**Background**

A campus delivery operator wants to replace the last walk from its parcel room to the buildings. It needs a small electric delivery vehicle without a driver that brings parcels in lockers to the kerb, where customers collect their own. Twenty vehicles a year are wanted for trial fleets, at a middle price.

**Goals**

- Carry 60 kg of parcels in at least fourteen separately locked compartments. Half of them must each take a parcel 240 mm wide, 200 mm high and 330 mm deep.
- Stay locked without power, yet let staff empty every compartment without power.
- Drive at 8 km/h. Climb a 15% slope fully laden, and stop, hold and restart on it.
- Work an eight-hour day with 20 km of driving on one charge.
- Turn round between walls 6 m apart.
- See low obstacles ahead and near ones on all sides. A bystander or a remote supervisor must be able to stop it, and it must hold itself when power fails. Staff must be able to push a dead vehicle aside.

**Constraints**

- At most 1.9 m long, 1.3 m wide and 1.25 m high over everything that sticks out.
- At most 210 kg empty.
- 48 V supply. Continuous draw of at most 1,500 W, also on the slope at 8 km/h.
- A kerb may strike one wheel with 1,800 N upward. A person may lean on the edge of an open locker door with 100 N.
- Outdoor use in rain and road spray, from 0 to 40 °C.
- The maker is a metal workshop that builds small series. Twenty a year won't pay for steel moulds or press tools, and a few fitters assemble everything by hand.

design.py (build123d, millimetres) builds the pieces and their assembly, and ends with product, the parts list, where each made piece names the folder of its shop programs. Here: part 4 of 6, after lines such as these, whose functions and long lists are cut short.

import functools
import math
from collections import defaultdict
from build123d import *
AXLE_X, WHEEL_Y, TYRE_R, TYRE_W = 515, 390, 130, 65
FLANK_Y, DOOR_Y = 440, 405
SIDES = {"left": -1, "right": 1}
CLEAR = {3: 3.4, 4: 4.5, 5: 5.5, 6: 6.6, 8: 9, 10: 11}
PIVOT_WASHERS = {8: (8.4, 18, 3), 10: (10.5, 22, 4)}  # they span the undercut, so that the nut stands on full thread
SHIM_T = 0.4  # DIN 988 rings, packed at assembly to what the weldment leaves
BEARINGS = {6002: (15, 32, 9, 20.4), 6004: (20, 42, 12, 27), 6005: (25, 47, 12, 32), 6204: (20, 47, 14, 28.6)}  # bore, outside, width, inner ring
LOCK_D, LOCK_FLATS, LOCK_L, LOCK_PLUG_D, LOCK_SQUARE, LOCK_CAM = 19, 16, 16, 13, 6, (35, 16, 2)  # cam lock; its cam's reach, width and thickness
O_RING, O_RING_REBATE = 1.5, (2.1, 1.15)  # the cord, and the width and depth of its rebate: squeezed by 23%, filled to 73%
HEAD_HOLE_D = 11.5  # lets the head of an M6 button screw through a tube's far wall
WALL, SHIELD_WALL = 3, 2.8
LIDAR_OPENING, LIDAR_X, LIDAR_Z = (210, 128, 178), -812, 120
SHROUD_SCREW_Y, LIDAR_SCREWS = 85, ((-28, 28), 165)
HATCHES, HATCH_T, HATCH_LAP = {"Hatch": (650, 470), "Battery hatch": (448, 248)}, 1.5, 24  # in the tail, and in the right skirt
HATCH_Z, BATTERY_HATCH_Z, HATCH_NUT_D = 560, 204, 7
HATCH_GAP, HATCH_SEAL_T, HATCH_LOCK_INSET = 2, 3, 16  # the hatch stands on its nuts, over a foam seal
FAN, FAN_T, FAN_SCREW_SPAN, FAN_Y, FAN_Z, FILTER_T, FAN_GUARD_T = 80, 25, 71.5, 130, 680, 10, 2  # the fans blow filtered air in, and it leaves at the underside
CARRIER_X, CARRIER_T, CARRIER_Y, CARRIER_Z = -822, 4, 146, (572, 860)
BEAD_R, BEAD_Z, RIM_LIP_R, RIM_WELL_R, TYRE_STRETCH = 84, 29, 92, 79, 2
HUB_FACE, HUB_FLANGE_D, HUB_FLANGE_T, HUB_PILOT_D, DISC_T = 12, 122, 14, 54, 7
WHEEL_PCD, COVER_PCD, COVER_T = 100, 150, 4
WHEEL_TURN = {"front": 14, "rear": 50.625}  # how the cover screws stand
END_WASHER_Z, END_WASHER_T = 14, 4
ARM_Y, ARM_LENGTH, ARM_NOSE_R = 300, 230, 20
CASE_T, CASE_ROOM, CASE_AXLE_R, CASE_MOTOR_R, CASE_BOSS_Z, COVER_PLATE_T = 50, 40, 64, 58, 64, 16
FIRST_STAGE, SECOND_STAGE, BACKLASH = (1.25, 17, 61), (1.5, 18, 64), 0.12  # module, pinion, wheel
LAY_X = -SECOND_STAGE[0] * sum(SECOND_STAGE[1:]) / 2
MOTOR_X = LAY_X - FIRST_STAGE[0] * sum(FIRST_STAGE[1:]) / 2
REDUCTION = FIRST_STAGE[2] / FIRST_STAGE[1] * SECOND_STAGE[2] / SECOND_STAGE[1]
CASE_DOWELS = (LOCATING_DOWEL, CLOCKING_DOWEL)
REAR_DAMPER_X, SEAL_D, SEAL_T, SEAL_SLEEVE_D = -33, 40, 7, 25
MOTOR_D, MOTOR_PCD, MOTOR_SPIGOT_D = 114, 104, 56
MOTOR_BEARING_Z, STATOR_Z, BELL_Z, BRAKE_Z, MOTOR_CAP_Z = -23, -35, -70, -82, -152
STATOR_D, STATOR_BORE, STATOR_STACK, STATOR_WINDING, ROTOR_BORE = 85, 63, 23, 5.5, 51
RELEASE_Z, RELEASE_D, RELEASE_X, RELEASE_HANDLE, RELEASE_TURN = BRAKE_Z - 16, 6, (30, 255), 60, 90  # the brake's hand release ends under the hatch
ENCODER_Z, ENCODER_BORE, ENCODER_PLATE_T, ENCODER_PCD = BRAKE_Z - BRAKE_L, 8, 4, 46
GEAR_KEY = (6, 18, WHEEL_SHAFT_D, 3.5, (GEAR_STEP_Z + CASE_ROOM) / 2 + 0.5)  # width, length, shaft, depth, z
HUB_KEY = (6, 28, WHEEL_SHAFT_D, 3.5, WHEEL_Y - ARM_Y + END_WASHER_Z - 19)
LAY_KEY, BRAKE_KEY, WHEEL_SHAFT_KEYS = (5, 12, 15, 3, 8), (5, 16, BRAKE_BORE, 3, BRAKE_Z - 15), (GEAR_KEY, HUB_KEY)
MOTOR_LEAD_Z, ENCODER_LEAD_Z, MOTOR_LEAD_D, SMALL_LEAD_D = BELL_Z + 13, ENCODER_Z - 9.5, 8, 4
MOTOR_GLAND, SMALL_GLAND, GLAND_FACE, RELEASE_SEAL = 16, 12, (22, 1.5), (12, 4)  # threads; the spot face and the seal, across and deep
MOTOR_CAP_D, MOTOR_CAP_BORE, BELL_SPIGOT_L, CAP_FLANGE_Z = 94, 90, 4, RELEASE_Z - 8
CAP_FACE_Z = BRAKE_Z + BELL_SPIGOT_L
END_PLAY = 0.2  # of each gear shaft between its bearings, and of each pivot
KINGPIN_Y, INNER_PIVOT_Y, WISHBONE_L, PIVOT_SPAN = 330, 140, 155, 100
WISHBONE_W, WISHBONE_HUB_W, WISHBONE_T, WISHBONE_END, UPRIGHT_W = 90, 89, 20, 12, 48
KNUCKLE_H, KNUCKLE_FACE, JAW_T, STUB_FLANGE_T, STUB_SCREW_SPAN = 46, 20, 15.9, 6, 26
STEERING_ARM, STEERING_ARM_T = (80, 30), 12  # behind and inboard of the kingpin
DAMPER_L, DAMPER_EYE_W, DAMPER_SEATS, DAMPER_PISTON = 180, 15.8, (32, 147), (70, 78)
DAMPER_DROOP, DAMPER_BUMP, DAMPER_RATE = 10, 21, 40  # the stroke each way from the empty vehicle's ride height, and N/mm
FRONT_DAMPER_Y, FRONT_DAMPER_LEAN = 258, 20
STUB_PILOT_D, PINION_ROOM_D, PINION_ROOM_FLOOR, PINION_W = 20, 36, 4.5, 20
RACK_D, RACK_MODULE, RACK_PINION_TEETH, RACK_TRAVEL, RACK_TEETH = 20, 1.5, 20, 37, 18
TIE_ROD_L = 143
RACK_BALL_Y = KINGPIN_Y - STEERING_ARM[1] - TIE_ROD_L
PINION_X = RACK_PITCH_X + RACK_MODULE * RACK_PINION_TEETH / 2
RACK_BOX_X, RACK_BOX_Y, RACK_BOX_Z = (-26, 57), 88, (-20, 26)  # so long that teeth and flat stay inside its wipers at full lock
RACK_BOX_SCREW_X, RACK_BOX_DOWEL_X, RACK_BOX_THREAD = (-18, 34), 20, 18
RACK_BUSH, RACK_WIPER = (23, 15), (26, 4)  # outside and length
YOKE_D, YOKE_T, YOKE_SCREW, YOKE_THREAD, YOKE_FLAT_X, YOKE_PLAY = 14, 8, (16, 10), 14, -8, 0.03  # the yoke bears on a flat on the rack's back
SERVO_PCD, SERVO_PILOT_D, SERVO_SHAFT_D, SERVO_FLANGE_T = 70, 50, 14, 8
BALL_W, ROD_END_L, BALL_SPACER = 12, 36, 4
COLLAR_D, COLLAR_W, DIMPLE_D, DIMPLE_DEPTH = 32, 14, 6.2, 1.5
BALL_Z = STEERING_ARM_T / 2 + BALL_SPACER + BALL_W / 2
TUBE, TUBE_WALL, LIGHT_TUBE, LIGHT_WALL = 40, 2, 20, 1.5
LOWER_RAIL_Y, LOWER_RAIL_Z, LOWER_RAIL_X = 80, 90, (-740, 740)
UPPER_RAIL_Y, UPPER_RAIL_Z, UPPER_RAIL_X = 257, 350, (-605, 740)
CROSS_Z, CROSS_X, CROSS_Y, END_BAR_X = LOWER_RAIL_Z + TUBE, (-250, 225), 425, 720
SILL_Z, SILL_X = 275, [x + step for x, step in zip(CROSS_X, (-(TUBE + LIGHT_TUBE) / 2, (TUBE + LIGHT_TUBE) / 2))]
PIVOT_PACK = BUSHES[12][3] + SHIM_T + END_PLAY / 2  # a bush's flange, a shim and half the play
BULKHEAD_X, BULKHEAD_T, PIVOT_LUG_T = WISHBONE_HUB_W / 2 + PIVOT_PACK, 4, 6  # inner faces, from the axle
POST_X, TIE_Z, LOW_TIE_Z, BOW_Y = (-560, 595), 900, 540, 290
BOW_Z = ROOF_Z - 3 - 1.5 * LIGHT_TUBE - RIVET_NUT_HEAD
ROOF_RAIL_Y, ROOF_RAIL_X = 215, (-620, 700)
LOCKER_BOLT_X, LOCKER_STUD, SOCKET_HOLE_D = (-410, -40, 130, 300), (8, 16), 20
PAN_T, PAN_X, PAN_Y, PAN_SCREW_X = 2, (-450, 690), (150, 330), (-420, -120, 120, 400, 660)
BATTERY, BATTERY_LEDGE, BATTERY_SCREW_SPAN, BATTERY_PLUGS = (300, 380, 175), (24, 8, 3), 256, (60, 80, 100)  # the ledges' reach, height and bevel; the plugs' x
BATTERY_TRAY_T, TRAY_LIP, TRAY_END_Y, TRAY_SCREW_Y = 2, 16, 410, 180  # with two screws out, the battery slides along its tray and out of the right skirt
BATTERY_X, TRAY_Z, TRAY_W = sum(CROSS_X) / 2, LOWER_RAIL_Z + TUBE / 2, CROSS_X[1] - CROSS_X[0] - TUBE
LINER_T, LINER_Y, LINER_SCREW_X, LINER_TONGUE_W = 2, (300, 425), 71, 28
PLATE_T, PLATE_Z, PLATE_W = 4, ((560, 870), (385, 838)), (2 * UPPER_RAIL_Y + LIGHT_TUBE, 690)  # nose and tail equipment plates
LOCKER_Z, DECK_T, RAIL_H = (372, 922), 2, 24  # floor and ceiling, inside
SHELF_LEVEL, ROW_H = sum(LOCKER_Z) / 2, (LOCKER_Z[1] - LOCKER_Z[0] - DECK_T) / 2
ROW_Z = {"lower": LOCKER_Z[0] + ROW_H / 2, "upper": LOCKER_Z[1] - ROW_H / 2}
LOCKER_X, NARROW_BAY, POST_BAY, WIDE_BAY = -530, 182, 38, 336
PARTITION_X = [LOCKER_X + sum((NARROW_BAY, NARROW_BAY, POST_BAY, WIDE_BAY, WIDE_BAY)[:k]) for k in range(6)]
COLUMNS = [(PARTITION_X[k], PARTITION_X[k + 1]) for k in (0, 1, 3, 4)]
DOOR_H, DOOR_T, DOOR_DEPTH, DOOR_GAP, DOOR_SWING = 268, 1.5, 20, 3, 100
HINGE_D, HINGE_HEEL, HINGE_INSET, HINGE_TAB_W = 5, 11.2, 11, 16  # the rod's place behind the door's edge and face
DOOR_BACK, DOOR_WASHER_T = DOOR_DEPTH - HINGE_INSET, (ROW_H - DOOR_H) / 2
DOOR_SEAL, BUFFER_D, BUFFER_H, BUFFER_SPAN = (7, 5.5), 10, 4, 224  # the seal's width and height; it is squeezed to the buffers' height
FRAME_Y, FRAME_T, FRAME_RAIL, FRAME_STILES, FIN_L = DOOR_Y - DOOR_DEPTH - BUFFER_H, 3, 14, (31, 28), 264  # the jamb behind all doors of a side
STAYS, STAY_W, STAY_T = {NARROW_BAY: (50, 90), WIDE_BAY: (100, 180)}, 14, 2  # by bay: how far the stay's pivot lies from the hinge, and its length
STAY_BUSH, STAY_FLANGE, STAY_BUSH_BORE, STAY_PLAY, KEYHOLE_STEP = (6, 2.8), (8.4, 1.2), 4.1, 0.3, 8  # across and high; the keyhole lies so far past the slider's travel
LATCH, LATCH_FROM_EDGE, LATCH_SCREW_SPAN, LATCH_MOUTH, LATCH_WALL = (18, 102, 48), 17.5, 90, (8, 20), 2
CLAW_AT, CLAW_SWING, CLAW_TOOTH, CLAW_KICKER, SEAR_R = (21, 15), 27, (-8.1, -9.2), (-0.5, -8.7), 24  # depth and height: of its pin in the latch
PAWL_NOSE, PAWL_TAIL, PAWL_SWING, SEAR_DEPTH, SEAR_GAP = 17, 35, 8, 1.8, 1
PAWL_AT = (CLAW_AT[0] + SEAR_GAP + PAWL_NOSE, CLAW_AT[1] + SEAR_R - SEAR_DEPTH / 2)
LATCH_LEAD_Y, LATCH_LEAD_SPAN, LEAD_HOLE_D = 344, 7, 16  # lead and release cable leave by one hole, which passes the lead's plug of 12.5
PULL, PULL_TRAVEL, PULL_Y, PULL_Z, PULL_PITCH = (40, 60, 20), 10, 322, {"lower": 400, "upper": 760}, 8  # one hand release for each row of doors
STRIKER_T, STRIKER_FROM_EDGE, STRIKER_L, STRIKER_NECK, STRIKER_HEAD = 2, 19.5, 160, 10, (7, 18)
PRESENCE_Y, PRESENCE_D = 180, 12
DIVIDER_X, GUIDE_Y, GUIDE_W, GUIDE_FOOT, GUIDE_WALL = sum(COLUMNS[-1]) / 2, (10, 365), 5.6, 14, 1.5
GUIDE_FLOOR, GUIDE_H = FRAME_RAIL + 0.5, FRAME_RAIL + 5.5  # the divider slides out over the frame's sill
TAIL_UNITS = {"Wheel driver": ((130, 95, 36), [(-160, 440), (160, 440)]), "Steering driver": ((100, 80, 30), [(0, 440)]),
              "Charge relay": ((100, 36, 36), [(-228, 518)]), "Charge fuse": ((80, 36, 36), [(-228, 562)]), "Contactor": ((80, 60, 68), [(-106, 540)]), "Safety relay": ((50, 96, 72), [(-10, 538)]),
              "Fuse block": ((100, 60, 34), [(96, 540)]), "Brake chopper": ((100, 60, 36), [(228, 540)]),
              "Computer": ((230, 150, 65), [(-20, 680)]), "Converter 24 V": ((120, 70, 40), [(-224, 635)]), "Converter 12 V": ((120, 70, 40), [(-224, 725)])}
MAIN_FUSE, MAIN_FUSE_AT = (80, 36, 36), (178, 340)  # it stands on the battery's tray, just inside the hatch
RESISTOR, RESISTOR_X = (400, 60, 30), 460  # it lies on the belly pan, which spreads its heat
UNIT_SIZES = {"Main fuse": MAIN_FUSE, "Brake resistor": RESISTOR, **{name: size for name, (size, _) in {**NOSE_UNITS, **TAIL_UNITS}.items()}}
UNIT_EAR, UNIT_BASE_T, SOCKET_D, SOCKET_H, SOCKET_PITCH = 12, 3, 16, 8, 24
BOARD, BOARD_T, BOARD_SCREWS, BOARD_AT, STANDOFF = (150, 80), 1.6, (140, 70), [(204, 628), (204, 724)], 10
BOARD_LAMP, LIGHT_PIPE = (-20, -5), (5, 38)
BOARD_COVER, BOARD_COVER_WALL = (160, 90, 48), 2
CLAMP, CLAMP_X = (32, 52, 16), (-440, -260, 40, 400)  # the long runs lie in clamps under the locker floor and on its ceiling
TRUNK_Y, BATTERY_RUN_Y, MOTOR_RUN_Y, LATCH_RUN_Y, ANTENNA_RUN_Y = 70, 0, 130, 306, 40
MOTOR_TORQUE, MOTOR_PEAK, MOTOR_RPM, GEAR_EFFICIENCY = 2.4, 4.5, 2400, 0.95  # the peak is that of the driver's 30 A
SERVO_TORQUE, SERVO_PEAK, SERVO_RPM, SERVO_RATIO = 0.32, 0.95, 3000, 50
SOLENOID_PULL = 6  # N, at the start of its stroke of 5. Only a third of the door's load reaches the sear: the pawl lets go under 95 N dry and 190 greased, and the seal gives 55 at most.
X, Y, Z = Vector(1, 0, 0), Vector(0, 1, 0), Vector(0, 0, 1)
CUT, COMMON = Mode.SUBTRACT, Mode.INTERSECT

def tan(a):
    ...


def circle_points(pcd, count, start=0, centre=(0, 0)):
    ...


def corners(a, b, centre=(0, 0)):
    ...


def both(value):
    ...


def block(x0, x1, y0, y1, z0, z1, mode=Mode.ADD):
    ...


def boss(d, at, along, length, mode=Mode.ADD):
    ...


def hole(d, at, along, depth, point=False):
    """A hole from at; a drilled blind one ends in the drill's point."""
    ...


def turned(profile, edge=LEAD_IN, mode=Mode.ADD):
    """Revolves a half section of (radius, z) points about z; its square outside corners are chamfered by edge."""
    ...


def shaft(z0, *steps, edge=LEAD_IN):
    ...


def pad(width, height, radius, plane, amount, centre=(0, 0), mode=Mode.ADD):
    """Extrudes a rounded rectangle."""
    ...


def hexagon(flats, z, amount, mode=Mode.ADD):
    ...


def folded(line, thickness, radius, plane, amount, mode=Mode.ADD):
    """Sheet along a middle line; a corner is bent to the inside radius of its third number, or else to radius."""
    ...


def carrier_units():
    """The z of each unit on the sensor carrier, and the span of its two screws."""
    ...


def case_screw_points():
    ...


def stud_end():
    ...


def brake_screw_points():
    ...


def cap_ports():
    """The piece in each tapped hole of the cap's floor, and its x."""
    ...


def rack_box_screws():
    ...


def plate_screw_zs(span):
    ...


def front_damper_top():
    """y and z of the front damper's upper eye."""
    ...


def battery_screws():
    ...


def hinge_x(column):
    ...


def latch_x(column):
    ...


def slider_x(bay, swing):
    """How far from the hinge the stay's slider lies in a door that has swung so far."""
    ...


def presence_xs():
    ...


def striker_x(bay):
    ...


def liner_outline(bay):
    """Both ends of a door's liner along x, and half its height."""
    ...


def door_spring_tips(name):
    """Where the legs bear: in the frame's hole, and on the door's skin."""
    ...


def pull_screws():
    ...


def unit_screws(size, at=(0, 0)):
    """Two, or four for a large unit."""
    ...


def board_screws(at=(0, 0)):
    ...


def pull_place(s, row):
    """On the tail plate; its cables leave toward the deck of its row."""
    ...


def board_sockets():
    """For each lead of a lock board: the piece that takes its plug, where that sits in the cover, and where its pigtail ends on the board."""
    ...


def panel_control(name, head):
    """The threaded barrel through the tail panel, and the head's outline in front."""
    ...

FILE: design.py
def make_stop_button():
    return panel_control("Stop button", [(11, 2), (11, 14), (20, 16), (20, 24), (14, 29), (0, 31)])


def make_isolator():
    return panel_control("Isolator", [(12, 2), (12, 10), (17, 12), (17, 22), (0, 22)])


def make_charge_socket():
    return panel_control("Charge socket", [(14, 2), (14, 16), (0, 16)])


def make_fan():
    with BuildPart() as fan:
        pad(FAN, FAN, 4, Plane.XY, -FAN_T)
        hole(FAN - 4, (0, 0, 0), -Z, FAN_T)
        boss(32, (0, 0, 0), -Z, FAN_T)
        with PolarLocations(FAN / 4 + 7, 7), Locations((0, 0, -12)):
            Box(26, 18, 1.2, rotation=(35, 0, 0))
        for x, y in corners(FAN_SCREW_SPAN, FAN_SCREW_SPAN):
            hole(CLEAR[4], (x, y, 0), -Z, FAN_T)
    return fan.part


def make_fan_guard():
    with BuildPart() as guard:
        pad(FAN, FAN, 4, Plane.XY, -FAN_GUARD_T)
        with BuildSketch():
            for r in (FAN / 2 - 2, FAN / 2 - 10, FAN / 2 - 18):
                Circle(r)
                Circle(r - 6, mode=CUT)
            for turn in (45, -45):
                Rectangle(FAN, 3, turn, mode=CUT)
        extrude(amount=-FAN_GUARD_T, mode=CUT)
        for x, y in corners(FAN_SCREW_SPAN, FAN_SCREW_SPAN):
            hole(CLEAR[4], (x, y, 0), -Z, FAN_GUARD_T)
    return guard.part


def make_inlet_filter():
    """A frame between hatch and fan; its mat slides out for washing, and is not drawn"""
    with BuildPart() as frame:
        pad(FAN + 4, FAN + 4, 4, Plane.XY, -FILTER_T)
        hole(FAN - 2, (0, 0, 0), -Z, FILTER_T)
        for x, y in corners(FAN_SCREW_SPAN, FAN_SCREW_SPAN):
            hole(CLEAR[4], (x, y, 0), -Z, FILTER_T)
    return frame.part


def make_lock_barrel():
    """The hatch's face lies on z = 0."""
    with BuildPart() as barrel:
        shaft(-LOCK_L, (LOCK_D, 0), (LOCK_D + 4, 2.5))
        for way in (-1, 1):
            block(*both(LOCK_D), way * LOCK_FLATS / 2, way * LOCK_D, 0, -LOCK_L, CUT)
        hole(LOCK_PLUG_D + 0.1, (0, 0, 2.5), -Z, LOCK_L + 2.5)
        hole(LOCK_PLUG_D + 3.2, (0, 0, 2.5), -Z, 1.5)
    return barrel.part


def make_lock_plug():
    """Its head sits in the barrel's face, and its square drives the cam."""
    root = -LOCK_L - END_PLAY
    with BuildPart() as plug:
        shaft(root, (LOCK_PLUG_D, 1), (LOCK_PLUG_D + 3, 2.5), edge=0)
        block(*both(LOCK_SQUARE / 2), *both(LOCK_SQUARE / 2), root, root - LOCK_CAM[2] + END_PLAY)
        block(*both(1.15), *both(3.9), 2.5, -6, CUT)
        hole(4, (0, 0, root - LOCK_CAM[2]), Z, 10)
    return plug.part


def make_lock_nut_ring():
    with BuildPart() as nut:
        hexagon(22, -HATCH_T, -3)
        hole(LOCK_D, (0, 0, 0), -Z, LOCK_L)
    return nut.part


def make_lock_cam():
    """Cranked forward, to bear behind the tail panel along +x."""
    (reach, width, t), root, grip = LOCK_CAM, -LOCK_L - END_PLAY, -HATCH_T - HATCH_GAP - WALL - 0.1
    crank = LOCK_D / 2 + 1 + t / 2
    with BuildPart() as cam:
        folded([(-width / 2, root - t / 2), (crank, root - t / 2), (crank, grip - t / 2), (reach, grip - t / 2)], t, 0.5, Plane.XZ.offset(-width / 2), width)
        block(*both(LOCK_SQUARE / 2 + 0.05), *both(LOCK_SQUARE / 2 + 0.05), root, root - t, CUT)
    return cam.part

def make_cable_clamp():
    """It stands on z = 0; the cables run along x through its hoop, which snaps open."""
    length, width, height = CLAMP
    with BuildPart() as clamp:
        pad(length, width, 3, Plane.XY, 2)
        block(-6, 6, *both(width / 2), 0, height)
        block(-6, 6, *both(width / 2 - 2), 2, height - 2, CUT)
    return clamp.part


def make_roof_plug():
    with BuildPart() as plug:
        turned([(0, -WALL), (HEAD_HOLE_D / 2 + 0.2, -WALL), (HEAD_HOLE_D / 2 + 0.2, 0), (7.5, 0), (6.5, 1), (0, 1.2)], 0)
    return plug.part


def make_hatch_nut():
    """A flanged brass insert, pressed in from behind; it stands proud, and sets the squeeze of the hatch's seal."""
    with BuildPart() as nut:
        shaft(-WALL - 5, (12, -WALL), (HATCH_NUT_D, HATCH_GAP), edge=0)
        hole(5, (0, 0, HATCH_GAP), -Z, HATCH_GAP + WALL + 5)
    return nut.part


# ======== The kit: where each copy stands, on which body, and how it gets there

places, bodies, joins, steps = defaultdict(list), defaultdict(list, chassis=[]), [], [[]]
laps = defaultdict(list)  # by side, what the flank's upright edges are bonded to
joints, loops, couples, followers, stops, springs, bends, drives, cables = [], [], [], [], [], [], [], [], []


def spot(at, z=Z, x=None):
    return Location(Plane(Vector(at), z_dir=z, x_dir=x))


def numbers(vector):
    return [round(v, 4) + 0 for v in Vector(vector)]


def point(frame, *at):
    return (frame * Pos(*at)).position


def axis_of(frame, way=Z):
    return point(frame, *way) - frame.position


def copy(piece, place, body="chassis", join=None):
    places[piece].append(place)
    name = f"{piece}-{len(places[piece])}"
    bodies[body].append(name)
    if join:
        *others, kind = join
        joins.extend([name, other, kind] for other in others)
    return name


def step(names, way, travel):
    steps[-1].append({"put": list(names), "from": numbers(way), "travel": travel} if steps[-1] else {"put": list(names)})


def step_round(names, *moves):
    """Fits copies that come round a corner; the moves lead from their place outward."""
    steps[-1].append({"put": list(names), "path": [numbers(move) for move in moves]})


def put(piece, place, body="chassis", way=None, travel=70, join=None):
    """Fits one copy; unless way says otherwise it comes down its own z axis."""
    name = copy(piece, place, body, join)
    step([name], axis_of(place) if way is None else way, travel)
    return name


def put_all(piece, row, body="chassis", way=None, travel=70, join=None):
    """Fits several copies that come the same way."""
    names = [copy(piece, place, body, join) for place in row]
    step(names, axis_of(row[0]) if way is None else way, travel)
    return names


def put_unit(parts, place, way=None, travel=70):
    """Fits a bought unit whose parts, given as (piece, body), ride on different bodies."""
    names = [copy(piece, place, body) for piece, body in parts]
    step(names, axis_of(place) if way is None else way, travel)
    return names


def bench():
    """Starts a group that is built aside."""
    steps.append([])


def mount(name, way, travel, last=None):
    """Ends the group and brings it to its place; last is the move out of that place, if it gets there round a corner."""
    built = steps.pop()
    steps[-1].append({"group": name, "steps": built})
    if last:
        step_round(["@" + name], last, way * travel)
    else:
        step(["@" + name], way, travel)


def joint(name, kind, on, at, axis, **more):
    """A joint that moves the body of the same name."""
    joints.append({"name": name, "type": kind, "on": on, "moves": name, "at": numbers(at), "axis": numbers(axis), **more})


def loop(a, b, at, axis, **more):
    loops.append({"between": [a, b], "at": numbers(at), "axis": numbers(axis), **more})


def flip(z=0):
    """Turned over about x, at that z."""
    return Pos(0, 0, z) * Rot(180, 0, 0)


def bearing(number, frame, z, inner_body, outer_body, way):
    return put_unit([(f"Bearing {number} inner", inner_body), (f"Bearing {number} outer", outer_body)], frame * Pos(0, 0, z), way, 30)


def bush_pair(bore, middle, along, width, body, owner):
    for way in (-1, 1):
        put(f"Bush {bore}", spot(middle + along * way * width / 2, along * way), body, travel=25, join=(owner, "press"))


def pivot(d, length, middle, along, body):
    """A shoulder screw, whose head comes from the side that along points to, with its washer and lock nut."""
    size, end = d - 2, middle - along * length / 2
    put(f"Shoulder screw {d}x{length}", spot(middle + along * length / 2, along), body, travel=length + 20)
    put(f"Pivot washer M{size}", spot(end, -along), body, travel=18)
    put(f"Lock nut M{size}", spot(end - along * PIVOT_WASHERS[size][2], -along), body, travel=18)


def shim_pair(bore, middle, along, width, way):
    """Slipped in between the flanges of a pair of bushes and the weldment."""
    put_all(f"Shim {bore}", [spot(middle + along * k * (width / 2 + PIVOT_PACK - SHIM_T), along * k) for k in (-1, 1)], way=way, travel=40)


# ======== Assembly, step by step
# Each gear case is packed with grease and closed on liquid gasket, the threads through its cover are sealed, and the bearings' rings are light press fits drawn at size
# The roof sheds rain onto taped laps. The shell is open below, so the units in it are sealed ones, the boards have covers, and the locker box is sealed in itself.

def weld_chassis():
    rails = put_all("Lower rail", [Pos(0, y, LOWER_RAIL_Z) for y in both(LOWER_RAIL_Y)])
    cross = put_all("Cross tube", [spot((x, 0, CROSS_Z), Z, along) for x, along in zip(CROSS_X, (Y, -Y))], join=(*rails, "weld"))
    bars = put_all("End bar", [spot((x, 0, CROSS_Z), Z, Y) for x in both(END_BAR_X)], join=(*rails, "weld"))
    bulkheads = put_all("Bulkhead", [spot((-AXLE_X + x, 0, 0), X, Y) for x in (-BULKHEAD_X - BULKHEAD_T, BULKHEAD_X)], way=Z, join=(*rails, "weld"))
    for s in SIDES.values():
        for y in (ARM_Y - PIVOT_PACK - PIVOT_LUG_T / 2, ARM_Y + CASE_T + PIVOT_PACK + PIVOT_LUG_T / 2):
            put("Pivot lug", spot((AXLE_X - ARM_LENGTH, s * y - PIVOT_LUG_T / 2, TYRE_R), Y, -X), way=X, join=(cross[1], "weld"))
    uprights = {}
    for s in SIDES.values():
        y = s * UPPER_RAIL_Y
        posts = [put("Chassis post", spot((x, y, 0), X, Z), way=Z, join=(under, "weld")) for x, under in zip((*CROSS_X, END_BAR_X), (*cross, bars[1]))]
        rail = put("Upper rail", Pos(0, y, UPPER_RAIL_Z), join=(*posts, *bulkheads, "weld"))
        for x, post in zip(SILL_X, posts):
            put("Sill stub", spot((x, 0, SILL_Z), Z, Y * s), way=Y * s, join=(post, "weld"))
        for offset in (-25 / 2, 25 / 2 - BULKHEAD_T):
            put("Damper lug", spot((AXLE_X + REAR_DAMPER_X, y + offset, TYRE_R + DAMPER_L), Y, Z), way=-Z, join=(rail, "weld"))
        uprights[s] = put_all("Frame post", [spot((x, y, 0), -X, Z) for x in POST_X], way=Z, join=(rail, "weld"))
    bows = []
    for x, out, heights, posts in zip(POST_X, (-X, X), ((LOW_TIE_Z, TIE_Z), (TIE_Z,)), zip(*uprights.values())):
        put_all("Tie", [spot(X * x + out * LIGHT_TUBE + Z * z, Z, Y) for z in heights], way=out, join=(*posts, "weld"))
        bows.append(put("Roof bow", spot((x, 0, BOW_Z), Z, Y), join=(*posts, "weld")))
    for x, bow in zip(POST_X, bows):
        put_all("Rivet nut M6", [Pos(x, y, BOW_Z + LIGHT_TUBE / 2) for y in both(ROOF_RAIL_Y)], join=(bow, "press"))
    for x in both(AXLE_X):
        for s in SIDES.values():
            frame = spot((x, s * UPPER_RAIL_Y, UPPER_RAIL_Z - TUBE / 2), Z, X * s)
            put("Arch liner", frame, way=-Z, travel=40)
            put_all("Tapping screw 4.8x13", [frame * Pos(at, 0, 0) * flip(-LINER_T) for at in both(LINER_SCREW_X)], travel=25)


def meshing(wheel_turn, stage):
    """How a pinion on the -x side of its wheel must be turned to mesh with it."""
    _, pinion, wheel = stage
    return 180 / pinion - (wheel_turn - 180) * wheel / pinion


def keyed(key, frame, body):
    width, length, shaft_d, depth, z = key
    place = frame * Pos(shaft_d / 2 - depth, 0, z)
    put(f"Key {width}x{length}", place, body, axis_of(place, X), 12)


def build_motor(side, frame, rotor_frame):
    """It runs in the road's spray: each of its three joints has an O-ring, each lead a gland, and a vent evens out the pressure as it cools."""
    arm, rotor, out = f"{side} trailing arm", f"{side} motor", axis_of(frame)
    o_ring = lambda bore, face_z, way: put(f"O-ring {bore}", frame * Pos(0, 0, face_z + way * O_RING_REBATE[1] / 2), arm, out * way, 45)
    bench()
    housing = put("Motor housing", frame, arm)
    bearing(6005, frame, MOTOR_BEARING_Z, rotor, arm, -out)
    stator = put("Stator", frame * Pos(0, 0, STATOR_Z), arm, -out, join=(housing, "glue"))
    bench()
    spindle = put("Rotor shaft", rotor_frame, rotor)
    magnets = put("Rotor", rotor_frame * Pos(0, 0, STATOR_Z), rotor, -out, 110, join=(spindle, "glue"))
    mount(f"{side} rotor", -out, 110)
    bench()
    put("End bell", frame, arm)
    bearing(6002, frame, BELL_Z + 2 - BEARINGS[6002][2], rotor, arm, out)
    o_ring(STATOR_D, BELL_Z, 1)
    o_ring(MOTOR_CAP_BORE, CAP_FACE_Z, -1)
    mount(f"{side} end bell", -out, 90)
    keyed(BRAKE_KEY, rotor_frame, rotor)
    brake = copy("Brake body", frame * flip(BRAKE_Z), arm)
    step([brake, copy("Brake disc", rotor_frame * flip(BRAKE_Z), rotor)], -out, 80)
    put("Encoder plate", frame * flip(ENCODER_Z), arm)
    back = ENCODER_Z - ENCODER_PLATE_T
    put_all("Cap screw M4x55", [frame * Pos(x, y) * flip(back) for x, y in brake_screw_points()], arm)
    _, disc = put_unit([("Encoder body", arm), ("Encoder disc", rotor)], frame * flip(back))
    joins.append([disc, spindle, "glue"])
    put_all("Cap screw M3x6", [frame * Pos(x, y) * flip(back - 3) for x, y in circle_points(ENCODER_PCD, 2, 90)], arm)
    cap = put("Motor cap", frame, arm, -out, 80)
    put(f"Gland M{MOTOR_GLAND}", frame * spot((GLAND_FACE[1] - MOTOR_D / 2, 0, MOTOR_LEAD_Z), -X), arm, travel=12)
    for piece, x in cap_ports():
        put(piece, frame * Pos(x, 0) * flip(MOTOR_CAP_Z), arm, travel=12)
    put("Release seal", frame * spot((MOTOR_D / 2 - 1, 0, RELEASE_Z), X), arm, travel=12, join=(cap, "press"))
    o_ring(MOTOR_SPIGOT_D, -COVER_PLATE_T, 1)
    mount(f"{side} motor unit", -out, 50)
    put_all("Cap screw M5x100", [frame * Pos(x, y) * flip(CAP_FLANGE_Z) for x, y in circle_points(MOTOR_PCD, 4, 45)], arm, travel=110)
    return stator, magnets, spindle, brake


def fit_damper(name, arm, low, high, pin, way, travel):
    """A coil-over damper between an eye on the arm and one on the chassis."""
    along, stroke = (high - low).normalized(), [-DAMPER_BUMP, DAMPER_DROOP]
    frame = spot(low, along, pin.cross(along))
    body, rod, spring, rubber = put_unit([("Damper body", name), ("Damper rod", name + " rod"), ("Damper spring", name), ("Bump rubber", name + " rod")], frame, way, travel)
    joint(name, "hinge", arm, low, pin)
    joint(name + " rod", "slide", name, low, along, range=stroke)
    loop(name + " rod", "chassis", high, pin)
    stops.extend({"joint": name + " rod", "at": at, "between": [rod, body]} for at in stroke)
    springs.append({"copy": spring, "from": [name, numbers(low + along * DAMPER_SEATS[0])], "to": [name + " rod", numbers(low + along * DAMPER_SEATS[1])]})
    bends.append([rubber, body])


def arm_range(reach, out, up):
    """Droop and bump of an arm at the ends of its damper's stroke. From the arm's pivot, the lower eye lies at reach, and the upper eye at out and up."""
    span = math.hypot(out, up)
    angle = lambda length: math.degrees(math.atan2(up, out) - math.acos((reach ** 2 + span ** 2 - length ** 2) / (2 * reach * span)))
    return [round(angle(DAMPER_L + stroke), 2) for stroke in (DAMPER_DROOP - 0.03, 0.03 - DAMPER_BUMP)]


def wheel_frame(end, s):
    return spot((AXLE_X if end == "rear" else -AXLE_X, s * WHEEL_Y, TYRE_R), Y * s, X) * Rot(0, 0, WHEEL_TURN[end])


def end_screw(frame, body):
    """The bolt draws hub, spacers and inner rings tight against the shaft's shoulder."""
    put("End washer", frame * Pos(0, 0, END_WASHER_Z), body, travel=20)
    put("Hex bolt M8x20", frame * Pos(0, 0, END_WASHER_Z + END_WASHER_T), body, travel=30)


def fit_rear_drive(side, s):
    arm, wheel, lay, rotor = (f"{side} {name}" for name in ("trailing arm", "rear wheel", "layshaft", "motor"))
    out = Y * s
    frame = spot((AXLE_X, s * ARM_Y, TYRE_R), out, X)
    lay_turn = meshing(WHEEL_TURN["rear"], SECOND_STAGE)
    axle, lay_frame, motor = frame * Rot(0, 0, WHEEL_TURN["rear"]), frame * Pos(LAY_X, 0) * Rot(0, 0, lay_turn), frame * Pos(MOTOR_X, 0)
    hinge = point(frame, -ARM_LENGTH, 0, CASE_T / 2)
    bench()
    case = put("Gear case", frame, arm)
    bush_pair(12, hinge, out, CASE_T, arm, case)
    put("Shaft seal", frame * Pos(0, 0, CASE_ROOM + BEARINGS[6204][2] + 1), arm, -out, 70, join=(case, "press"))
    bearing(6204, frame, CASE_ROOM, wheel, arm, -out)
    bearing(6002, lay_frame, CASE_ROOM, lay, arm, -out)
    bench()
    put("Wheel shaft", axle, wheel)
    keyed(GEAR_KEY, axle, wheel)
    gear = put("Wheel gear", axle, wheel, travel=100)
    mount(f"{side} wheel shaft", -out, 120)
    bench()
    layshaft = put("Layshaft", lay_frame, lay)
    keyed(LAY_KEY, lay_frame, lay)
    lay_gear = put("Lay gear", lay_frame, lay, -out, 40)
    mount(f"{side} lay cluster", -out, 70)
    put_all("Dowel", [frame * Pos(x, y, -8) for x, y in CASE_DOWELS], arm, -out, 20, join=(case, "press"))
    bench()
    put("Gear cover", frame, arm)
    bearing(6004, frame, -BEARINGS[6004][2], wheel, arm, out)
    bearing(6002, lay_frame, -BEARINGS[6002][2], lay, arm, out)
    mount(f"{side} cover", -out, 40)
    put_all("Button screw M6x30", [frame * Pos(x, y) * flip(-COVER_PLATE_T) for x, y in case_screw_points()], arm)
    stator, magnets, spindle, brake = build_motor(side, motor, motor * Rot(0, 0, meshing(lay_turn, FIRST_STAGE)))
    hub = wheel_frame("rear", s)
    put("Seal sleeve", frame, wheel)
    keyed(HUB_KEY, axle, wheel)
    put("Rear hub", hub, wheel)
    end_screw(hub, wheel)
    low, face = Vector(AXLE_X + REAR_DAMPER_X, s * UPPER_RAIL_Y, TYRE_R), frame * Pos(REAR_DAMPER_X, 0) * flip(-COVER_PLATE_T)
    put("Damper stud", face, arm, travel=30)
    fit_damper(f"{side} rear damper", arm, low, low + Z * DAMPER_L, Y, -out, 140)
    put("Stud washer", face * Pos(0, 0, stud_end()), arm, travel=15)
    put("Hex bolt M6x10", face * Pos(0, 0, stud_end() + 1.6), arm, travel=20)
    release, lever_frame = f"{side} brake release", motor * Pos(0, 0, RELEASE_Z)
    lever = put("Brake release", lever_frame * Rot(-RELEASE_TURN / 2, 0, 0), release, X, 25)  # a cord draws its lower end up, as far above level as it rests below
    mount(f"{side} drive arm", -Z, 280)
    shim_pair(12, hinge, out, CASE_T, -Z)
    pivot(12, 65, hinge, out, "chassis")
    pivot(10, 25, low + Z * DAMPER_L, out, "chassis")

    reach = ARM_LENGTH + REAR_DAMPER_X
    joint(arm, "hinge", "chassis", hinge, -Y, range=arm_range(reach, reach, DAMPER_L), holds_by="load")  # the road's load against the damper's spring
    joint(release, "hinge", arm, lever_frame.position, X, range=[0, RELEASE_TURN], holds_by=[lever, brake])
    for name, at in ((wheel, hub), (lay, lay_frame), (rotor, motor)):
        joint(name, "hinge", arm, at.position, -Y)
    couples.append({"follows": lay, "drive": wheel, "ratio": -SECOND_STAGE[2] / SECOND_STAGE[1], "between": [layshaft, gear]})
    couples.append({"follows": rotor, "drive": lay, "ratio": -FIRST_STAGE[2] / FIRST_STAGE[1], "between": [spindle, lay_gear]})
    gain = REDUCTION * GEAR_EFFICIENCY
    drives.append({"joint": wheel, "by": [stator, magnets], "rated": round(MOTOR_TORQUE * gain, 1), "peak": round(MOTOR_PEAK * gain, 1), "speed": round(MOTOR_RPM * 6 / REDUCTION), "brake": True})


def rack_frame():
    return Pos(STEERING_ARM[0] - AXLE_X, 0, TYRE_R)


def fit_steering_gear():
    frame, (low, top) = rack_frame(), RACK_BOX_Z
    servo = frame * Pos(PINION_X, 0, top)
    ends = [frame * spot(Y * s * RACK_BOX_Y, Y * s, Z) for s in SIDES.values()]
    bench()
    housing = put("Rack housing", frame)
    for end in ends:
        put("Bush 20", end * Pos(0, 0, -RACK_WIPER[1]), travel=25, join=(housing, "press"))
    put_all("Dowel", [frame * Pos(RACK_BOX_DOWEL_X, y, low - 6) for y in both(LOWER_RAIL_Y)], way=-Z, travel=15, join=(housing, "press"))
    rack = put("Rack", spot(frame.position, Y, X), "rack", travel=270)
    collars = []
    for end in ends:
        put("Rack wiper", end, travel=90, join=(housing, "press"))
        place = end * Pos(0, 0, RACK_TRAVEL)
        collars.append(put("Stop collar", place, "rack", travel=50))
        put("Set screw M6x8", spot(point(place, RACK_D / 2 - DIMPLE_DEPTH - (DIMPLE_D - 4.8) / 2 / tan(59) + 8, 0, COLLAR_W / 2)), "rack", travel=12)
    bench()
    case, output = put_unit([("Steering servo", "chassis"), ("Steering servo shaft", "steering")], servo)
    pinion = put("Steering pinion", frame * Pos(PINION_X, 0), "steering", -Z, 30)
    under = frame * Pos(PINION_X, 0) * flip(-PINION_W / 2)
    put("Pinion washer", under, "steering", travel=10)
    put("Button screw M5x12", under * Pos(0, 0, 1.2), "steering", travel=20)
    mount("steering servo", Z, 50)
    put_all("Cap screw M5x16", [servo * Pos(x, y, SERVO_FLANGE_T) for x, y in circle_points(SERVO_PCD, 4, 45)], travel=25)
    put("Rack yoke", frame * spot((YOKE_FLAT_X - YOKE_T, 0, 0), X), way=-X, travel=25)
    put("Yoke screw", frame * spot((RACK_BOX_X[0], 0, 0), -X), travel=20, join=(housing, "glue"))  # set to the yoke's play, with thread-locker
    mount("steering gear", Z, 280)
    put_all("Cap screw M6x18", [frame * Pos(x, y) * flip(low - TUBE_WALL) for x, y in rack_box_screws()], travel=60)
    feed = math.pi * RACK_MODULE * RACK_PINION_TEETH / 360
    joint("steering", "hinge", "chassis", servo.position, Z, range=list(both(round(RACK_TRAVEL / feed - 0.005, 2))))
    joint("rack", "slide", "chassis", frame.position, Y, range=list(both(RACK_TRAVEL)))
    couples.append({"follows": "rack", "drive": "steering", "ratio": -feed, "between": [rack, pinion]})
    stops.extend({"joint": "rack", "at": -s * RACK_TRAVEL, "between": [collar, housing]} for s, collar in zip(SIDES.values(), collars))
    gain = SERVO_RATIO * 0.9
    drives.append({"joint": "steering", "by": [case, output], "rated": round(SERVO_TORQUE * gain, 1), "peak": round(SERVO_PEAK * gain, 1), "speed": SERVO_RPM * 6 / SERVO_RATIO})


def fit_front_corner(side, s):
    lower, upper, upright, steer, wheel, tie = (f"{side} {name}" for name in ("lower wishbone", "upper wishbone", "upright", "steering pivot", "front wheel", "tie rod"))
    out, kingpin = Y * s, Vector(-AXLE_X, s * KINGPIN_Y, TYRE_R)
    inner = {arm: Vector(-AXLE_X, s * INNER_PIVOT_Y, TYRE_R + z) for arm, z in zip((lower, upper), both(PIVOT_SPAN / 2))}
    outer = {arm: at + out * WISHBONE_L for arm, at in inner.items()}
    for arm, at in inner.items():
        bench()
        bush_pair(10, at, X, WISHBONE_HUB_W, arm, put("Wishbone", spot(at, Z, X * s), arm))
        mount(arm, out, 80)
        shim_pair(10, at, X, WISHBONE_HUB_W, out)
        pivot(10, 100, at, -X, "chassis")
    low, (top_y, top_z) = Vector(-AXLE_X, s * FRONT_DAMPER_Y, inner[lower].Z), front_damper_top()
    high = Vector(-AXLE_X, s * top_y, top_z)
    fit_damper(f"{side} front damper", lower, low, high, X, out, 260)
    for at, length, spacer, body, way in ((high, 100, 37.5, "chassis", Z), (low, 90, 17, lower, -Z)):
        put_all(f"Spacer {spacer}", [spot(at + X * k * (DAMPER_EYE_W / 2 + 0.1), X * k) for k in (-1, 1)], body, way, 40)
        pivot(10, length, at, -X, body)

    hub, face = wheel_frame("front", s), spot((-AXLE_X, s * WHEEL_Y, TYRE_R), out, X)
    bench()
    yoke = put("Upright", spot(kingpin, X, out), upright)
    for at in outer.values():
        bush_pair(10, at, X, UPRIGHT_W, upright, yoke)
    bench()
    bush_pair(12, kingpin, Z, KNUCKLE_H, steer, put("Knuckle", spot(kingpin, Z * s, X), steer))
    put("Stub axle", face, steer)
    put_all("Cap screw M6x18", [face * Pos(x, y, KINGPIN_Y + KNUCKLE_FACE + STUB_FLANGE_T - WHEEL_Y) for x, y in corners(STUB_SCREW_SPAN, STUB_SCREW_SPAN)], steer)
    mount(f"{side} knuckle", out, 60)
    pivot(12, 80, kingpin, Z, upright)
    bench()
    put("Front hub", hub, wheel)
    bearing(6004, hub, END_WASHER_Z - 40, steer, wheel, -out)
    put("Hub spacer", hub * Pos(0, 0, END_WASHER_Z - 40 + BEARINGS[6004][2]), steer)
    bearing(6004, hub, END_WASHER_Z - BEARINGS[6004][2], steer, wheel, out)
    mount(f"{side} front hub", out, 60)
    end_screw(face, steer)
    mount(upright, out, 60)
    for arm, at in outer.items():
        pivot(10, 90, at, -X, arm)

    rack_ball = rack_frame().position + out * RACK_BALL_Y + Z * BALL_Z
    ends = ((rack_ball, out, "rack"), (rack_ball + out * TIE_ROD_L, -out, steer))
    for at, _, body in ends:
        put("Ball spacer", Pos(at - Z * (BALL_Z - STEERING_ARM_T / 2)), body, travel=15)
    bench()
    put("Tie rod", spot(rack_ball + out * (ROD_END_L - 14), -out), tie)
    for at, along, body in ends:
        put("Thin nut M8", spot(at + along * ROD_END_L, along), tie, -along, 25)
        put_unit([("Rod end", tie), ("Rod end ball", body)], spot(at, -along, Z.cross(-along)), travel=25)
    mount(tie, X, 60)
    for (at, _, body), head in zip(ends, (-1, 1)):  # the outer bolt hangs by its head, which passes under the upper wishbone at full lock and bump
        faces = {1: at + Z * BALL_W / 2, -1: at - Z * (BALL_Z + STEERING_ARM_T / 2)}
        put("Hex bolt M8x40", spot(faces[head], Z * head, X), body, travel=45)
        put("Lock nut M8", spot(faces[-head], Z * -head, X), body, travel=18)

    swing = arm_range(FRONT_DAMPER_Y - INNER_PIVOT_Y, top_y - INNER_PIVOT_Y, top_z - low.Z)
    joint(lower, "hinge", "chassis", inner[lower], X * s, range=swing, holds_by="load")  # as on the trailing arms
    joint(upper, "hinge", "chassis", inner[upper], X * s)
    joint(upright, "hinge", lower, outer[lower], X * s)
    loop(upper, upright, outer[upper], X)
    joint(steer, "hinge", upright, kingpin, Z, range=sorted(-s * steering_angle(travel) for travel in both(RACK_TRAVEL - 0.02)))
    joint(wheel, "hinge", steer, hub.position, -Y)
    joint(tie, "ball", "rack", rack_ball, out)
    loop(tie, steer, ends[1][0], Z, type="ball")


def steering_angle(travel):
    """How far a steering arm swings inboard when its end of the rack is drawn in by travel."""
    x, y = STEERING_ARM[0], STEERING_ARM[1] + TIE_ROD_L + travel
    arm, span = math.hypot(*STEERING_ARM), math.hypot(x, y)
    return round(math.degrees(math.atan2(y, x) - math.acos((arm ** 2 + span ** 2 - TIE_ROD_L ** 2) / (2 * arm * span)) - math.atan2(*STEERING_ARM[::-1])), 2)


def fit_wheel(end, side, s):
    """The tyre is bonded to the bare, primed seat with polyurethane: at 0.5 MPa its 306 cm2 bear 1280 N m, against 55 of the drive."""
    frame, body = wheel_frame(end, s), f"{side} {end} wheel"
    rim = put("Rim", frame, body)
    put_all("Hex bolt M10x20", [frame * Pos(x, y, HUB_FACE + DISC_T) for x, y in circle_points(WHEEL_PCD, 4, 45)], body)
    tyre = put("Tyre", frame, body, travel=90, join=(rim, "glue"))
    put("Wheel cover", frame, body)
    put_all("Button screw M5x12", [frame * Pos(x, y, BEAD_Z + COVER_T) for x, y in circle_points(COVER_PCD, 6)], body)
    return [body, tyre]


def bolt_unit(name, frame, sheet_t):
    """Onto a thin sheet, with lock nuts under it."""
    put(name, frame)
    row = [frame * Pos(x, y) for x, y in unit_screws(UNIT_SIZES[name])]
    put_all("Button screw M4x12", [place * Pos(0, 0, UNIT_BASE_T) for place in row], travel=20)
    put_all("Lock nut M4", [place * flip(-sheet_t) for place in row], travel=15)


def fit_battery_tray():
    frame = Pos(BATTERY_X, 0, TRAY_Z)
    bench()
    tray = put("Battery tray", frame)
    put_all("Clinch nut M6", [frame * Pos(x, y) * flip() for x, y in battery_screws()], travel=10, join=(tray, "press"))
    bolt_unit("Main fuse", frame * spot((*MAIN_FUSE_AT, BATTERY_TRAY_T), Z, Y), BATTERY_TRAY_T)
    mount("battery tray with the fuse", Y, 700)
    for way in (-1, 1):
        screws = [copy("Tapping screw 4.8x13", frame * spot((way * (TRAY_W / 2 - BATTERY_TRAY_T), y, TUBE / 2), X * -way)) for y in both(TRAY_SCREW_Y)]
        step_round(screws, X * -way * 25, Y * -700)


def fit_battery():
    """It slides in from the right, as it does through its hatch in service."""
    frame = Pos(BATTERY_X, 0, TRAY_Z + BATTERY_TRAY_T)
    put("Battery", frame, way=Y, travel=700)
    step_round([copy("Cap screw M6x18", frame * Pos(x, y, BATTERY_LEDGE[1])) for x, y in battery_screws()], Z * 25, Y * 300)


def fit_belly_pan():
    under = LOWER_RAIL_Z - TUBE / 2 - PAN_T
    bench()
    put("Belly pan", Pos(0, 0, under))
    bolt_unit("Brake resistor", Pos(RESISTOR_X, 0, under + PAN_T), PAN_T)
    mount("belly pan with the resistor", -Z, 70)
    put_all("Tapping screw 4.8x13", [Pos(x, y) * flip(under) for x in PAN_SCREW_X for y in both(LOWER_RAIL_Y)], travel=25)


def deck_frames():
    """For floor and ceiling: the z of the inner face, and the way into the lockers."""
    return {"lower": (LOCKER_Z[0], Z), "upper": (LOCKER_Z[1], -Z)}


def door_name(side, row, k):
    return f"{side} {row} door {k + 1}"


def latch_frame(s, row, k):
    """Its leads point at the nearer deck."""
    return spot((latch_x(COLUMNS[k]), s * (FRAME_Y - FRAME_T), ROW_Z[row]), Y * -s, X * s * deck_frames()[row][1].Z)


def fit_latch(side, s, row, k):
    """It goes in through the opening, and sideways behind the stile; the shut door covers its screws."""
    frame, name, claw = latch_frame(s, row, k), door_name(side, row, k) + " latch", door_name(side, row, k) + " claw"
    case, pawl, fork = copy("Latch", frame), copy("Latch pawl", frame, name), copy("Latch claw", frame, claw)
    step_round([case, pawl, fork], X * -30, Y * s * 80)
    put_all("Button screw M4x10", [frame * Pos(0, y) * flip(-FRAME_T) for y in both(LATCH_SCREW_SPAN / 2)], travel=15)
    joint(name, "hinge", "chassis", point(frame, 0, *PAWL_AT[::-1]), axis_of(frame, X), range=[0, PAWL_SWING])
    joint(claw, "hinge", "chassis", point(frame, 0, *CLAW_AT[::-1]), axis_of(frame, X), range=[0, CLAW_SWING])
    stops.append({"joint": claw, "at": CLAW_SWING, "between": [fork, case]})
    torque = SOLENOID_PULL * PAWL_TAIL / 1000
    drives.append({"joint": name, "by": [case, pawl], "rated": torque, "peak": torque, "speed": 160})


def fit_stay_bush(at, way, body):
    """On the face of the stay that looks that way; its screw is set with thread-locker at 0.8 N m."""
    place = spot(at + way * STAY_T / 2, way)
    bush = put("Stay bush", place, body, travel=10)
    put("Button screw M4x6", place * Pos(0, 0, STAY_BUSH[1] + STAY_FLANGE[1]), body, travel=12)
    return bush


def fit_door(side, s, row, k, jamb):
    """The door is built on the bench as a closed box, with its spring on a sleeve that guides the hinge rod."""
    column, name, out = COLUMNS[k], door_name(side, row, k), Y * s
    bay = column[1] - column[0]
    size, coil = ("Narrow", "Door spring") if bay == NARROW_BAY else ("Wide", "Wide door spring")
    hinge = Vector(hinge_x(column), s * (DOOR_Y - HINGE_INSET), ROW_Z[row])
    frame, link, inward = spot(hinge, Z * -s, X), name + " stay", deck_frames()[row][1]
    foot, head = (hinge + X * x - inward * (ROW_H + DOOR_H) / 4 for x in (STAYS[bay][0], slider_x(bay, 0)))
    buffers = put_all("Door buffer", [spot((hinge.X + striker_x(bay), s * FRAME_Y, hinge.Z + z), out) for z in both(BUFFER_SPAN / 2)], travel=10, join=(jamb, "glue"))
    bench()
    leaf = put(f"{size} door", frame, name)
    bench()
    put("Spring sleeve", Pos(hinge + Z * (DOOR_T - DOOR_H / 2)), name, join=(leaf, "glue"))
    spring = put(coil, frame, way=Z, travel=170)
    mount(name + " spring", -out, 40)
    put("Door washer", Pos(hinge - Z * ROW_H / 2), name, -Z, 10, join=(leaf, "glue"))
    striker = put("Striker", frame * spot((striker_x(bay), 0, 0), X, Y), name, -out, 30, join=(leaf, "glue"))
    liner = put(f"{size} door liner", frame, name, -out, 60, join=(leaf, striker, "glue"))
    put(f"{size} door seal", frame * spot((sum(liner_outline(bay)[:2]) / 2, DOOR_BACK, 0), Y, X), name, travel=35, join=(liner, "glue"))
    bench()
    put(f"{size} stay", Pos(foot), link)
    slider = fit_stay_bush(head, inward, link)
    mount(link, -inward, 15, X * KEYHOLE_STEP)
    mount(name, out, 70)
    claw, = bodies[name + " claw"]
    steps[-1][-1]["aside"] = {claw: numbers(inward * (STRIKER_HEAD[1] - STRIKER_NECK) / 2)}
    fit_stay_bush(foot, -inward, link)
    on_frame, on_door = (numbers(point(frame, *tip)) for tip in door_spring_tips(coil))
    springs.append({"copy": spring, "from": ["chassis", on_frame], "to": [name, on_door]})
    joint(name, "hinge", "chassis", hinge, Z * s, range=[0, DOOR_SWING], after={name + " latch": PAWL_SWING})
    joint(link, "hinge", "chassis", foot, Z * s)
    loop(name, link, head, Z, type="slot", along=numbers(X))
    followers.append({"joint": name + " claw", "between": [claw, striker], "pushed": True})
    stops.extend([{"joint": name, "at": 0, "between": [liner, buffers[0]]}, {"joint": name, "at": DOOR_SWING, "between": [leaf, slider]}])


def weld_locker_box():
    """Short TIG welds at the tabs, and along shelves, door frames and posts. After coating, every seam and slot of the outer walls gets a bead of body sealant."""
    floor = put("Locker floor", Pos(0, 0, LOCKER_Z[0]))
    # The studs are clinched into the floor by a flush head, which is not drawn
    put_all("Locker stud", [Pos(x, y) * flip(LOCKER_Z[0]) for x in LOCKER_BOLT_X for y in both(UPPER_RAIL_Y)], way=Z, travel=20, join=(floor, "press"))
    spine = put("Spine", spot((0, 0, SHELF_LEVEL), -Y, X), way=Z, join=(floor, "weld"))
    partitions, shelves, jambs = {}, {}, {}
    for s in SIDES.values():
        partitions[s] = put_all("Partition", [spot((x, 0, SHELF_LEVEL), X * s, Y * s) for x in PARTITION_X], way=Z, join=(floor, "weld"))
        shelves[s] = put("Shelf", spot((0, 0, SHELF_LEVEL), Z * s, X), way=Y * s, travel=420, join=(spine, *partitions[s], "weld"))
    ceiling = put("Locker ceiling", flip(LOCKER_Z[1]), way=Z, join=(spine, *partitions[-1], *partitions[1], "weld"))
    for s in SIDES.values():
        jambs[s] = put("Door frame", spot((0, s * FRAME_Y, SHELF_LEVEL), Y * s, X), travel=40, join=(floor, ceiling, shelves[s], *partitions[s], "weld"))
        put("Locker post", spot((sum(PARTITION_X[2:4]) / 2, s * (DOOR_Y - DECK_T / 2), SHELF_LEVEL), -Y, X), way=Y * s, join=(*partitions[s][2:4], "weld"))
    return floor, ceiling, shelves, jambs

def fit_lockers():
    bench()
    floor, ceiling, shelves, jambs = weld_locker_box()
    for side, s in SIDES.items():
        for (row, (z, inward)), sheet in zip(deck_frames().items(), (floor, ceiling)):
            outside = lambda x, y, way: spot(Vector(x, s * y, z) - inward * DECK_T, way, X)
            put_all("Presence sensor", [outside(x, PRESENCE_Y, inward) for x in presence_xs()], way=-inward, travel=20, join=(sheet, "glue"))
            put_all("Split grommet", [outside(latch_x(column), LATCH_LEAD_Y, -inward) for column in COLUMNS], travel=10, join=(sheet, "press"))
            for at, up, base in ((z, inward, sheet), (z + inward.Z * ROW_H, -inward, shelves[s])):
                guide = copy("Divider guide", spot((DIVIDER_X, 0, at), up, X * s * up.Z), join=(base, "glue"))
                step_round([guide], up * 20, Y * s * 420)
            name, last, foot = f"{side} {row} divider", door_name(side, row, 3), ROW_Z[row] - ROW_H / 2 + GUIDE_FLOOR
            put("Divider", spot((DIVIDER_X, 0, foot), X * s, Y * s), name, Y * s, 420)
            joint(name, "slide", "chassis", (DIVIDER_X, s * 200, foot), Y * s, range=[0, 420], comes_out=True, after={last + " latch": PAWL_SWING, last: DOOR_SWING})
        for k, column in enumerate(COLUMNS):
            for row in ROW_Z:
                fit_latch(side, s, row, k)
                fit_door(side, s, row, k, jambs[s])
            x, y = hinge_x(column), s * (DOOR_Y - HINGE_INSET)
            rod = put("Hinge rod", Pos(x, y, LOCKER_Z[1] + DECK_T), travel=580)
            put("Hinge cap", Pos(x, y) * flip(LOCKER_Z[0] - DECK_T), travel=30, join=(rod, "clamp"))
    latch_runs = [(x, y) for x in CLAMP_X[1:] for y in both(LATCH_RUN_Y)]
    under = [(x, y) for x in CLAMP_X for y in both(TRUNK_Y)] + [(CLAMP_X[-1], y) for y in (BATTERY_RUN_Y, *both(MOTOR_RUN_Y))]
    put_all("Cable clamp", [Pos(x, y) * flip(LOCKER_Z[0] - DECK_T) for x, y in under + latch_runs], travel=20, join=(floor, "glue"))
    put_all("Cable clamp", [Pos(x, y, LOCKER_Z[1] + DECK_T) for x, y in [(x, ANTENNA_RUN_Y) for x in CLAMP_X] + latch_runs], travel=20, join=(ceiling, "glue"))
    mount("locker box", Z, 760)
    put_all("Lock nut M8", [Pos(x, y) * flip(UPPER_RAIL_Z + TUBE / 2 - TUBE_WALL) for x in LOCKER_BOLT_X for y in both(UPPER_RAIL_Y)], travel=50)


def nose_plate_frame():
    return spot((POST_X[0] - LIGHT_TUBE / 2, 0, 0), -X, -Y)


def tail_plate_frame():
    return spot((POST_X[1] + LIGHT_TUBE / 2, 0, 0), X, Y)


def fit_board_cover(frame):
    """Its sockets have pigtails of 100, which are plugged onto the board in plain view before the cover goes down."""
    lid = frame * Pos(0, 0, BOARD_COVER[2])
    bench()
    cover = put("Board cover", frame)
    for piece, at, _ in board_sockets().values():
        put(piece, lid * Pos(*at, -BOARD_COVER_WALL), way=-X, travel=60)
    put_all("Socket nut", [lid * Pos(*at) for _, at, _ in board_sockets().values()], travel=12)
    put("Light pipe", lid * Pos(*BOARD_LAMP), travel=45, join=(cover, "glue"))
    mount(cover.lower().replace("-", " "), X, 70)


def fit_release(name, frame):
    """Pushed by hand, it lifts the pawls of one row of doors without power. It lies behind the locked hatch."""
    unit = put_unit([("Release pull", "chassis"), ("Release slider", name)], frame)
    put_all("Button screw M4x8", [frame * Pos(x, y, UNIT_BASE_T) for x, y in pull_screws()])
    joint(name, "slide", "chassis", frame.position, axis_of(frame, Y), range=[0, PULL_TRAVEL], holds_by="hand")
    stops.extend({"joint": name, "at": at, "between": unit[::-1]} for at in (0, PULL_TRAVEL))


def fit_plate(piece, frame, span, units):
    bench()
    plate = put(piece, frame)
    if units is TAIL_UNITS:
        for at in BOARD_AT:
            row = [frame * Pos(x, y) for x, y in board_screws(at)]
            put_all("Standoff", row, way=-X, travel=20, join=(plate, "press"))
            put("Lock board", frame * Pos(*at, STANDOFF))
            put_all("Button screw M3x6", [place * Pos(0, 0, STANDOFF + BOARD_T) for place in row])
            fit_board_cover(frame * Pos(*at, PLATE_T))
            put_all("Button screw M4x8", [frame * Pos(x, y, PLATE_T + UNIT_BASE_T) for x, y in unit_screws(BOARD_COVER, at)])
        for side, s in SIDES.items():
            for row in PULL_Z:
                fit_release(f"{side} {row} release", frame * pull_place(s, row))
    for name, (size, spots) in units.items():
        for at in spots:
            put(name, frame * Pos(*at, PLATE_T))
            put_all("Button screw M4x8", [frame * Pos(x, y, PLATE_T + UNIT_BASE_T) for x, y in unit_screws(size, at)])
    mount(piece.lower() + " with its units", axis_of(frame), 80)
    put_all("Tapping screw 4.8x13", [frame * Pos(y, z, PLATE_T) for y in both(UPPER_RAIL_Y) for z in plate_screw_zs(span)], travel=25)


def fit_lidar():
    back = -END_BAR_X - TUBE / 2
    bench()
    put("Lidar shroud", Pos())
    put("Lidar", Pos(LIDAR_X, 0, LIDAR_Z), way=-X, travel=140)
    put_all("Button screw M5x16", [spot((back, y, LIDAR_SCREWS[1]), X) for y in LIDAR_SCREWS[0]])
    mount("lidar unit", -X, 60)
    put_all("Tapping screw 4.8x13", [spot((back - 6, y, CROSS_Z), -X) for y in both(SHROUD_SCREW_Y)], travel=25)


def bond_cleat(piece, place, skin, seat_at, up, way, sliding=False):
    """Bonds a cleat with its insert or T-nut to a panel, in a jig that sets the seams. up leads from its seat to the screw's head."""
    bench()
    cleat = put(piece, place)
    joins.append([cleat, skin, "glue"])
    if sliding:
        put("T-nut M6", spot(seat_at, up, X), way=X, travel=25)
    else:
        put("Insert M6", spot(seat_at, up), travel=15, join=(cleat, "press"))
    mount(cleat.lower().replace("-", " "), way, 60)
    return Vector(seat_at), up


def screw_cleats(seats):
    """Through a tie from above, or through a chassis tube or sill stub from below."""
    for at, up in seats:
        wall, side = (LIGHT_WALL, LIGHT_TUBE) if at.Z > SILL_Z else (TUBE_WALL, TUBE)
        put("Button screw M6x12", spot(at + up * wall, up), travel=side + 15)


def carrier_frame(name):
    return spot((CARRIER_X, 0, carrier_units()[name][0]), -X, -Y)
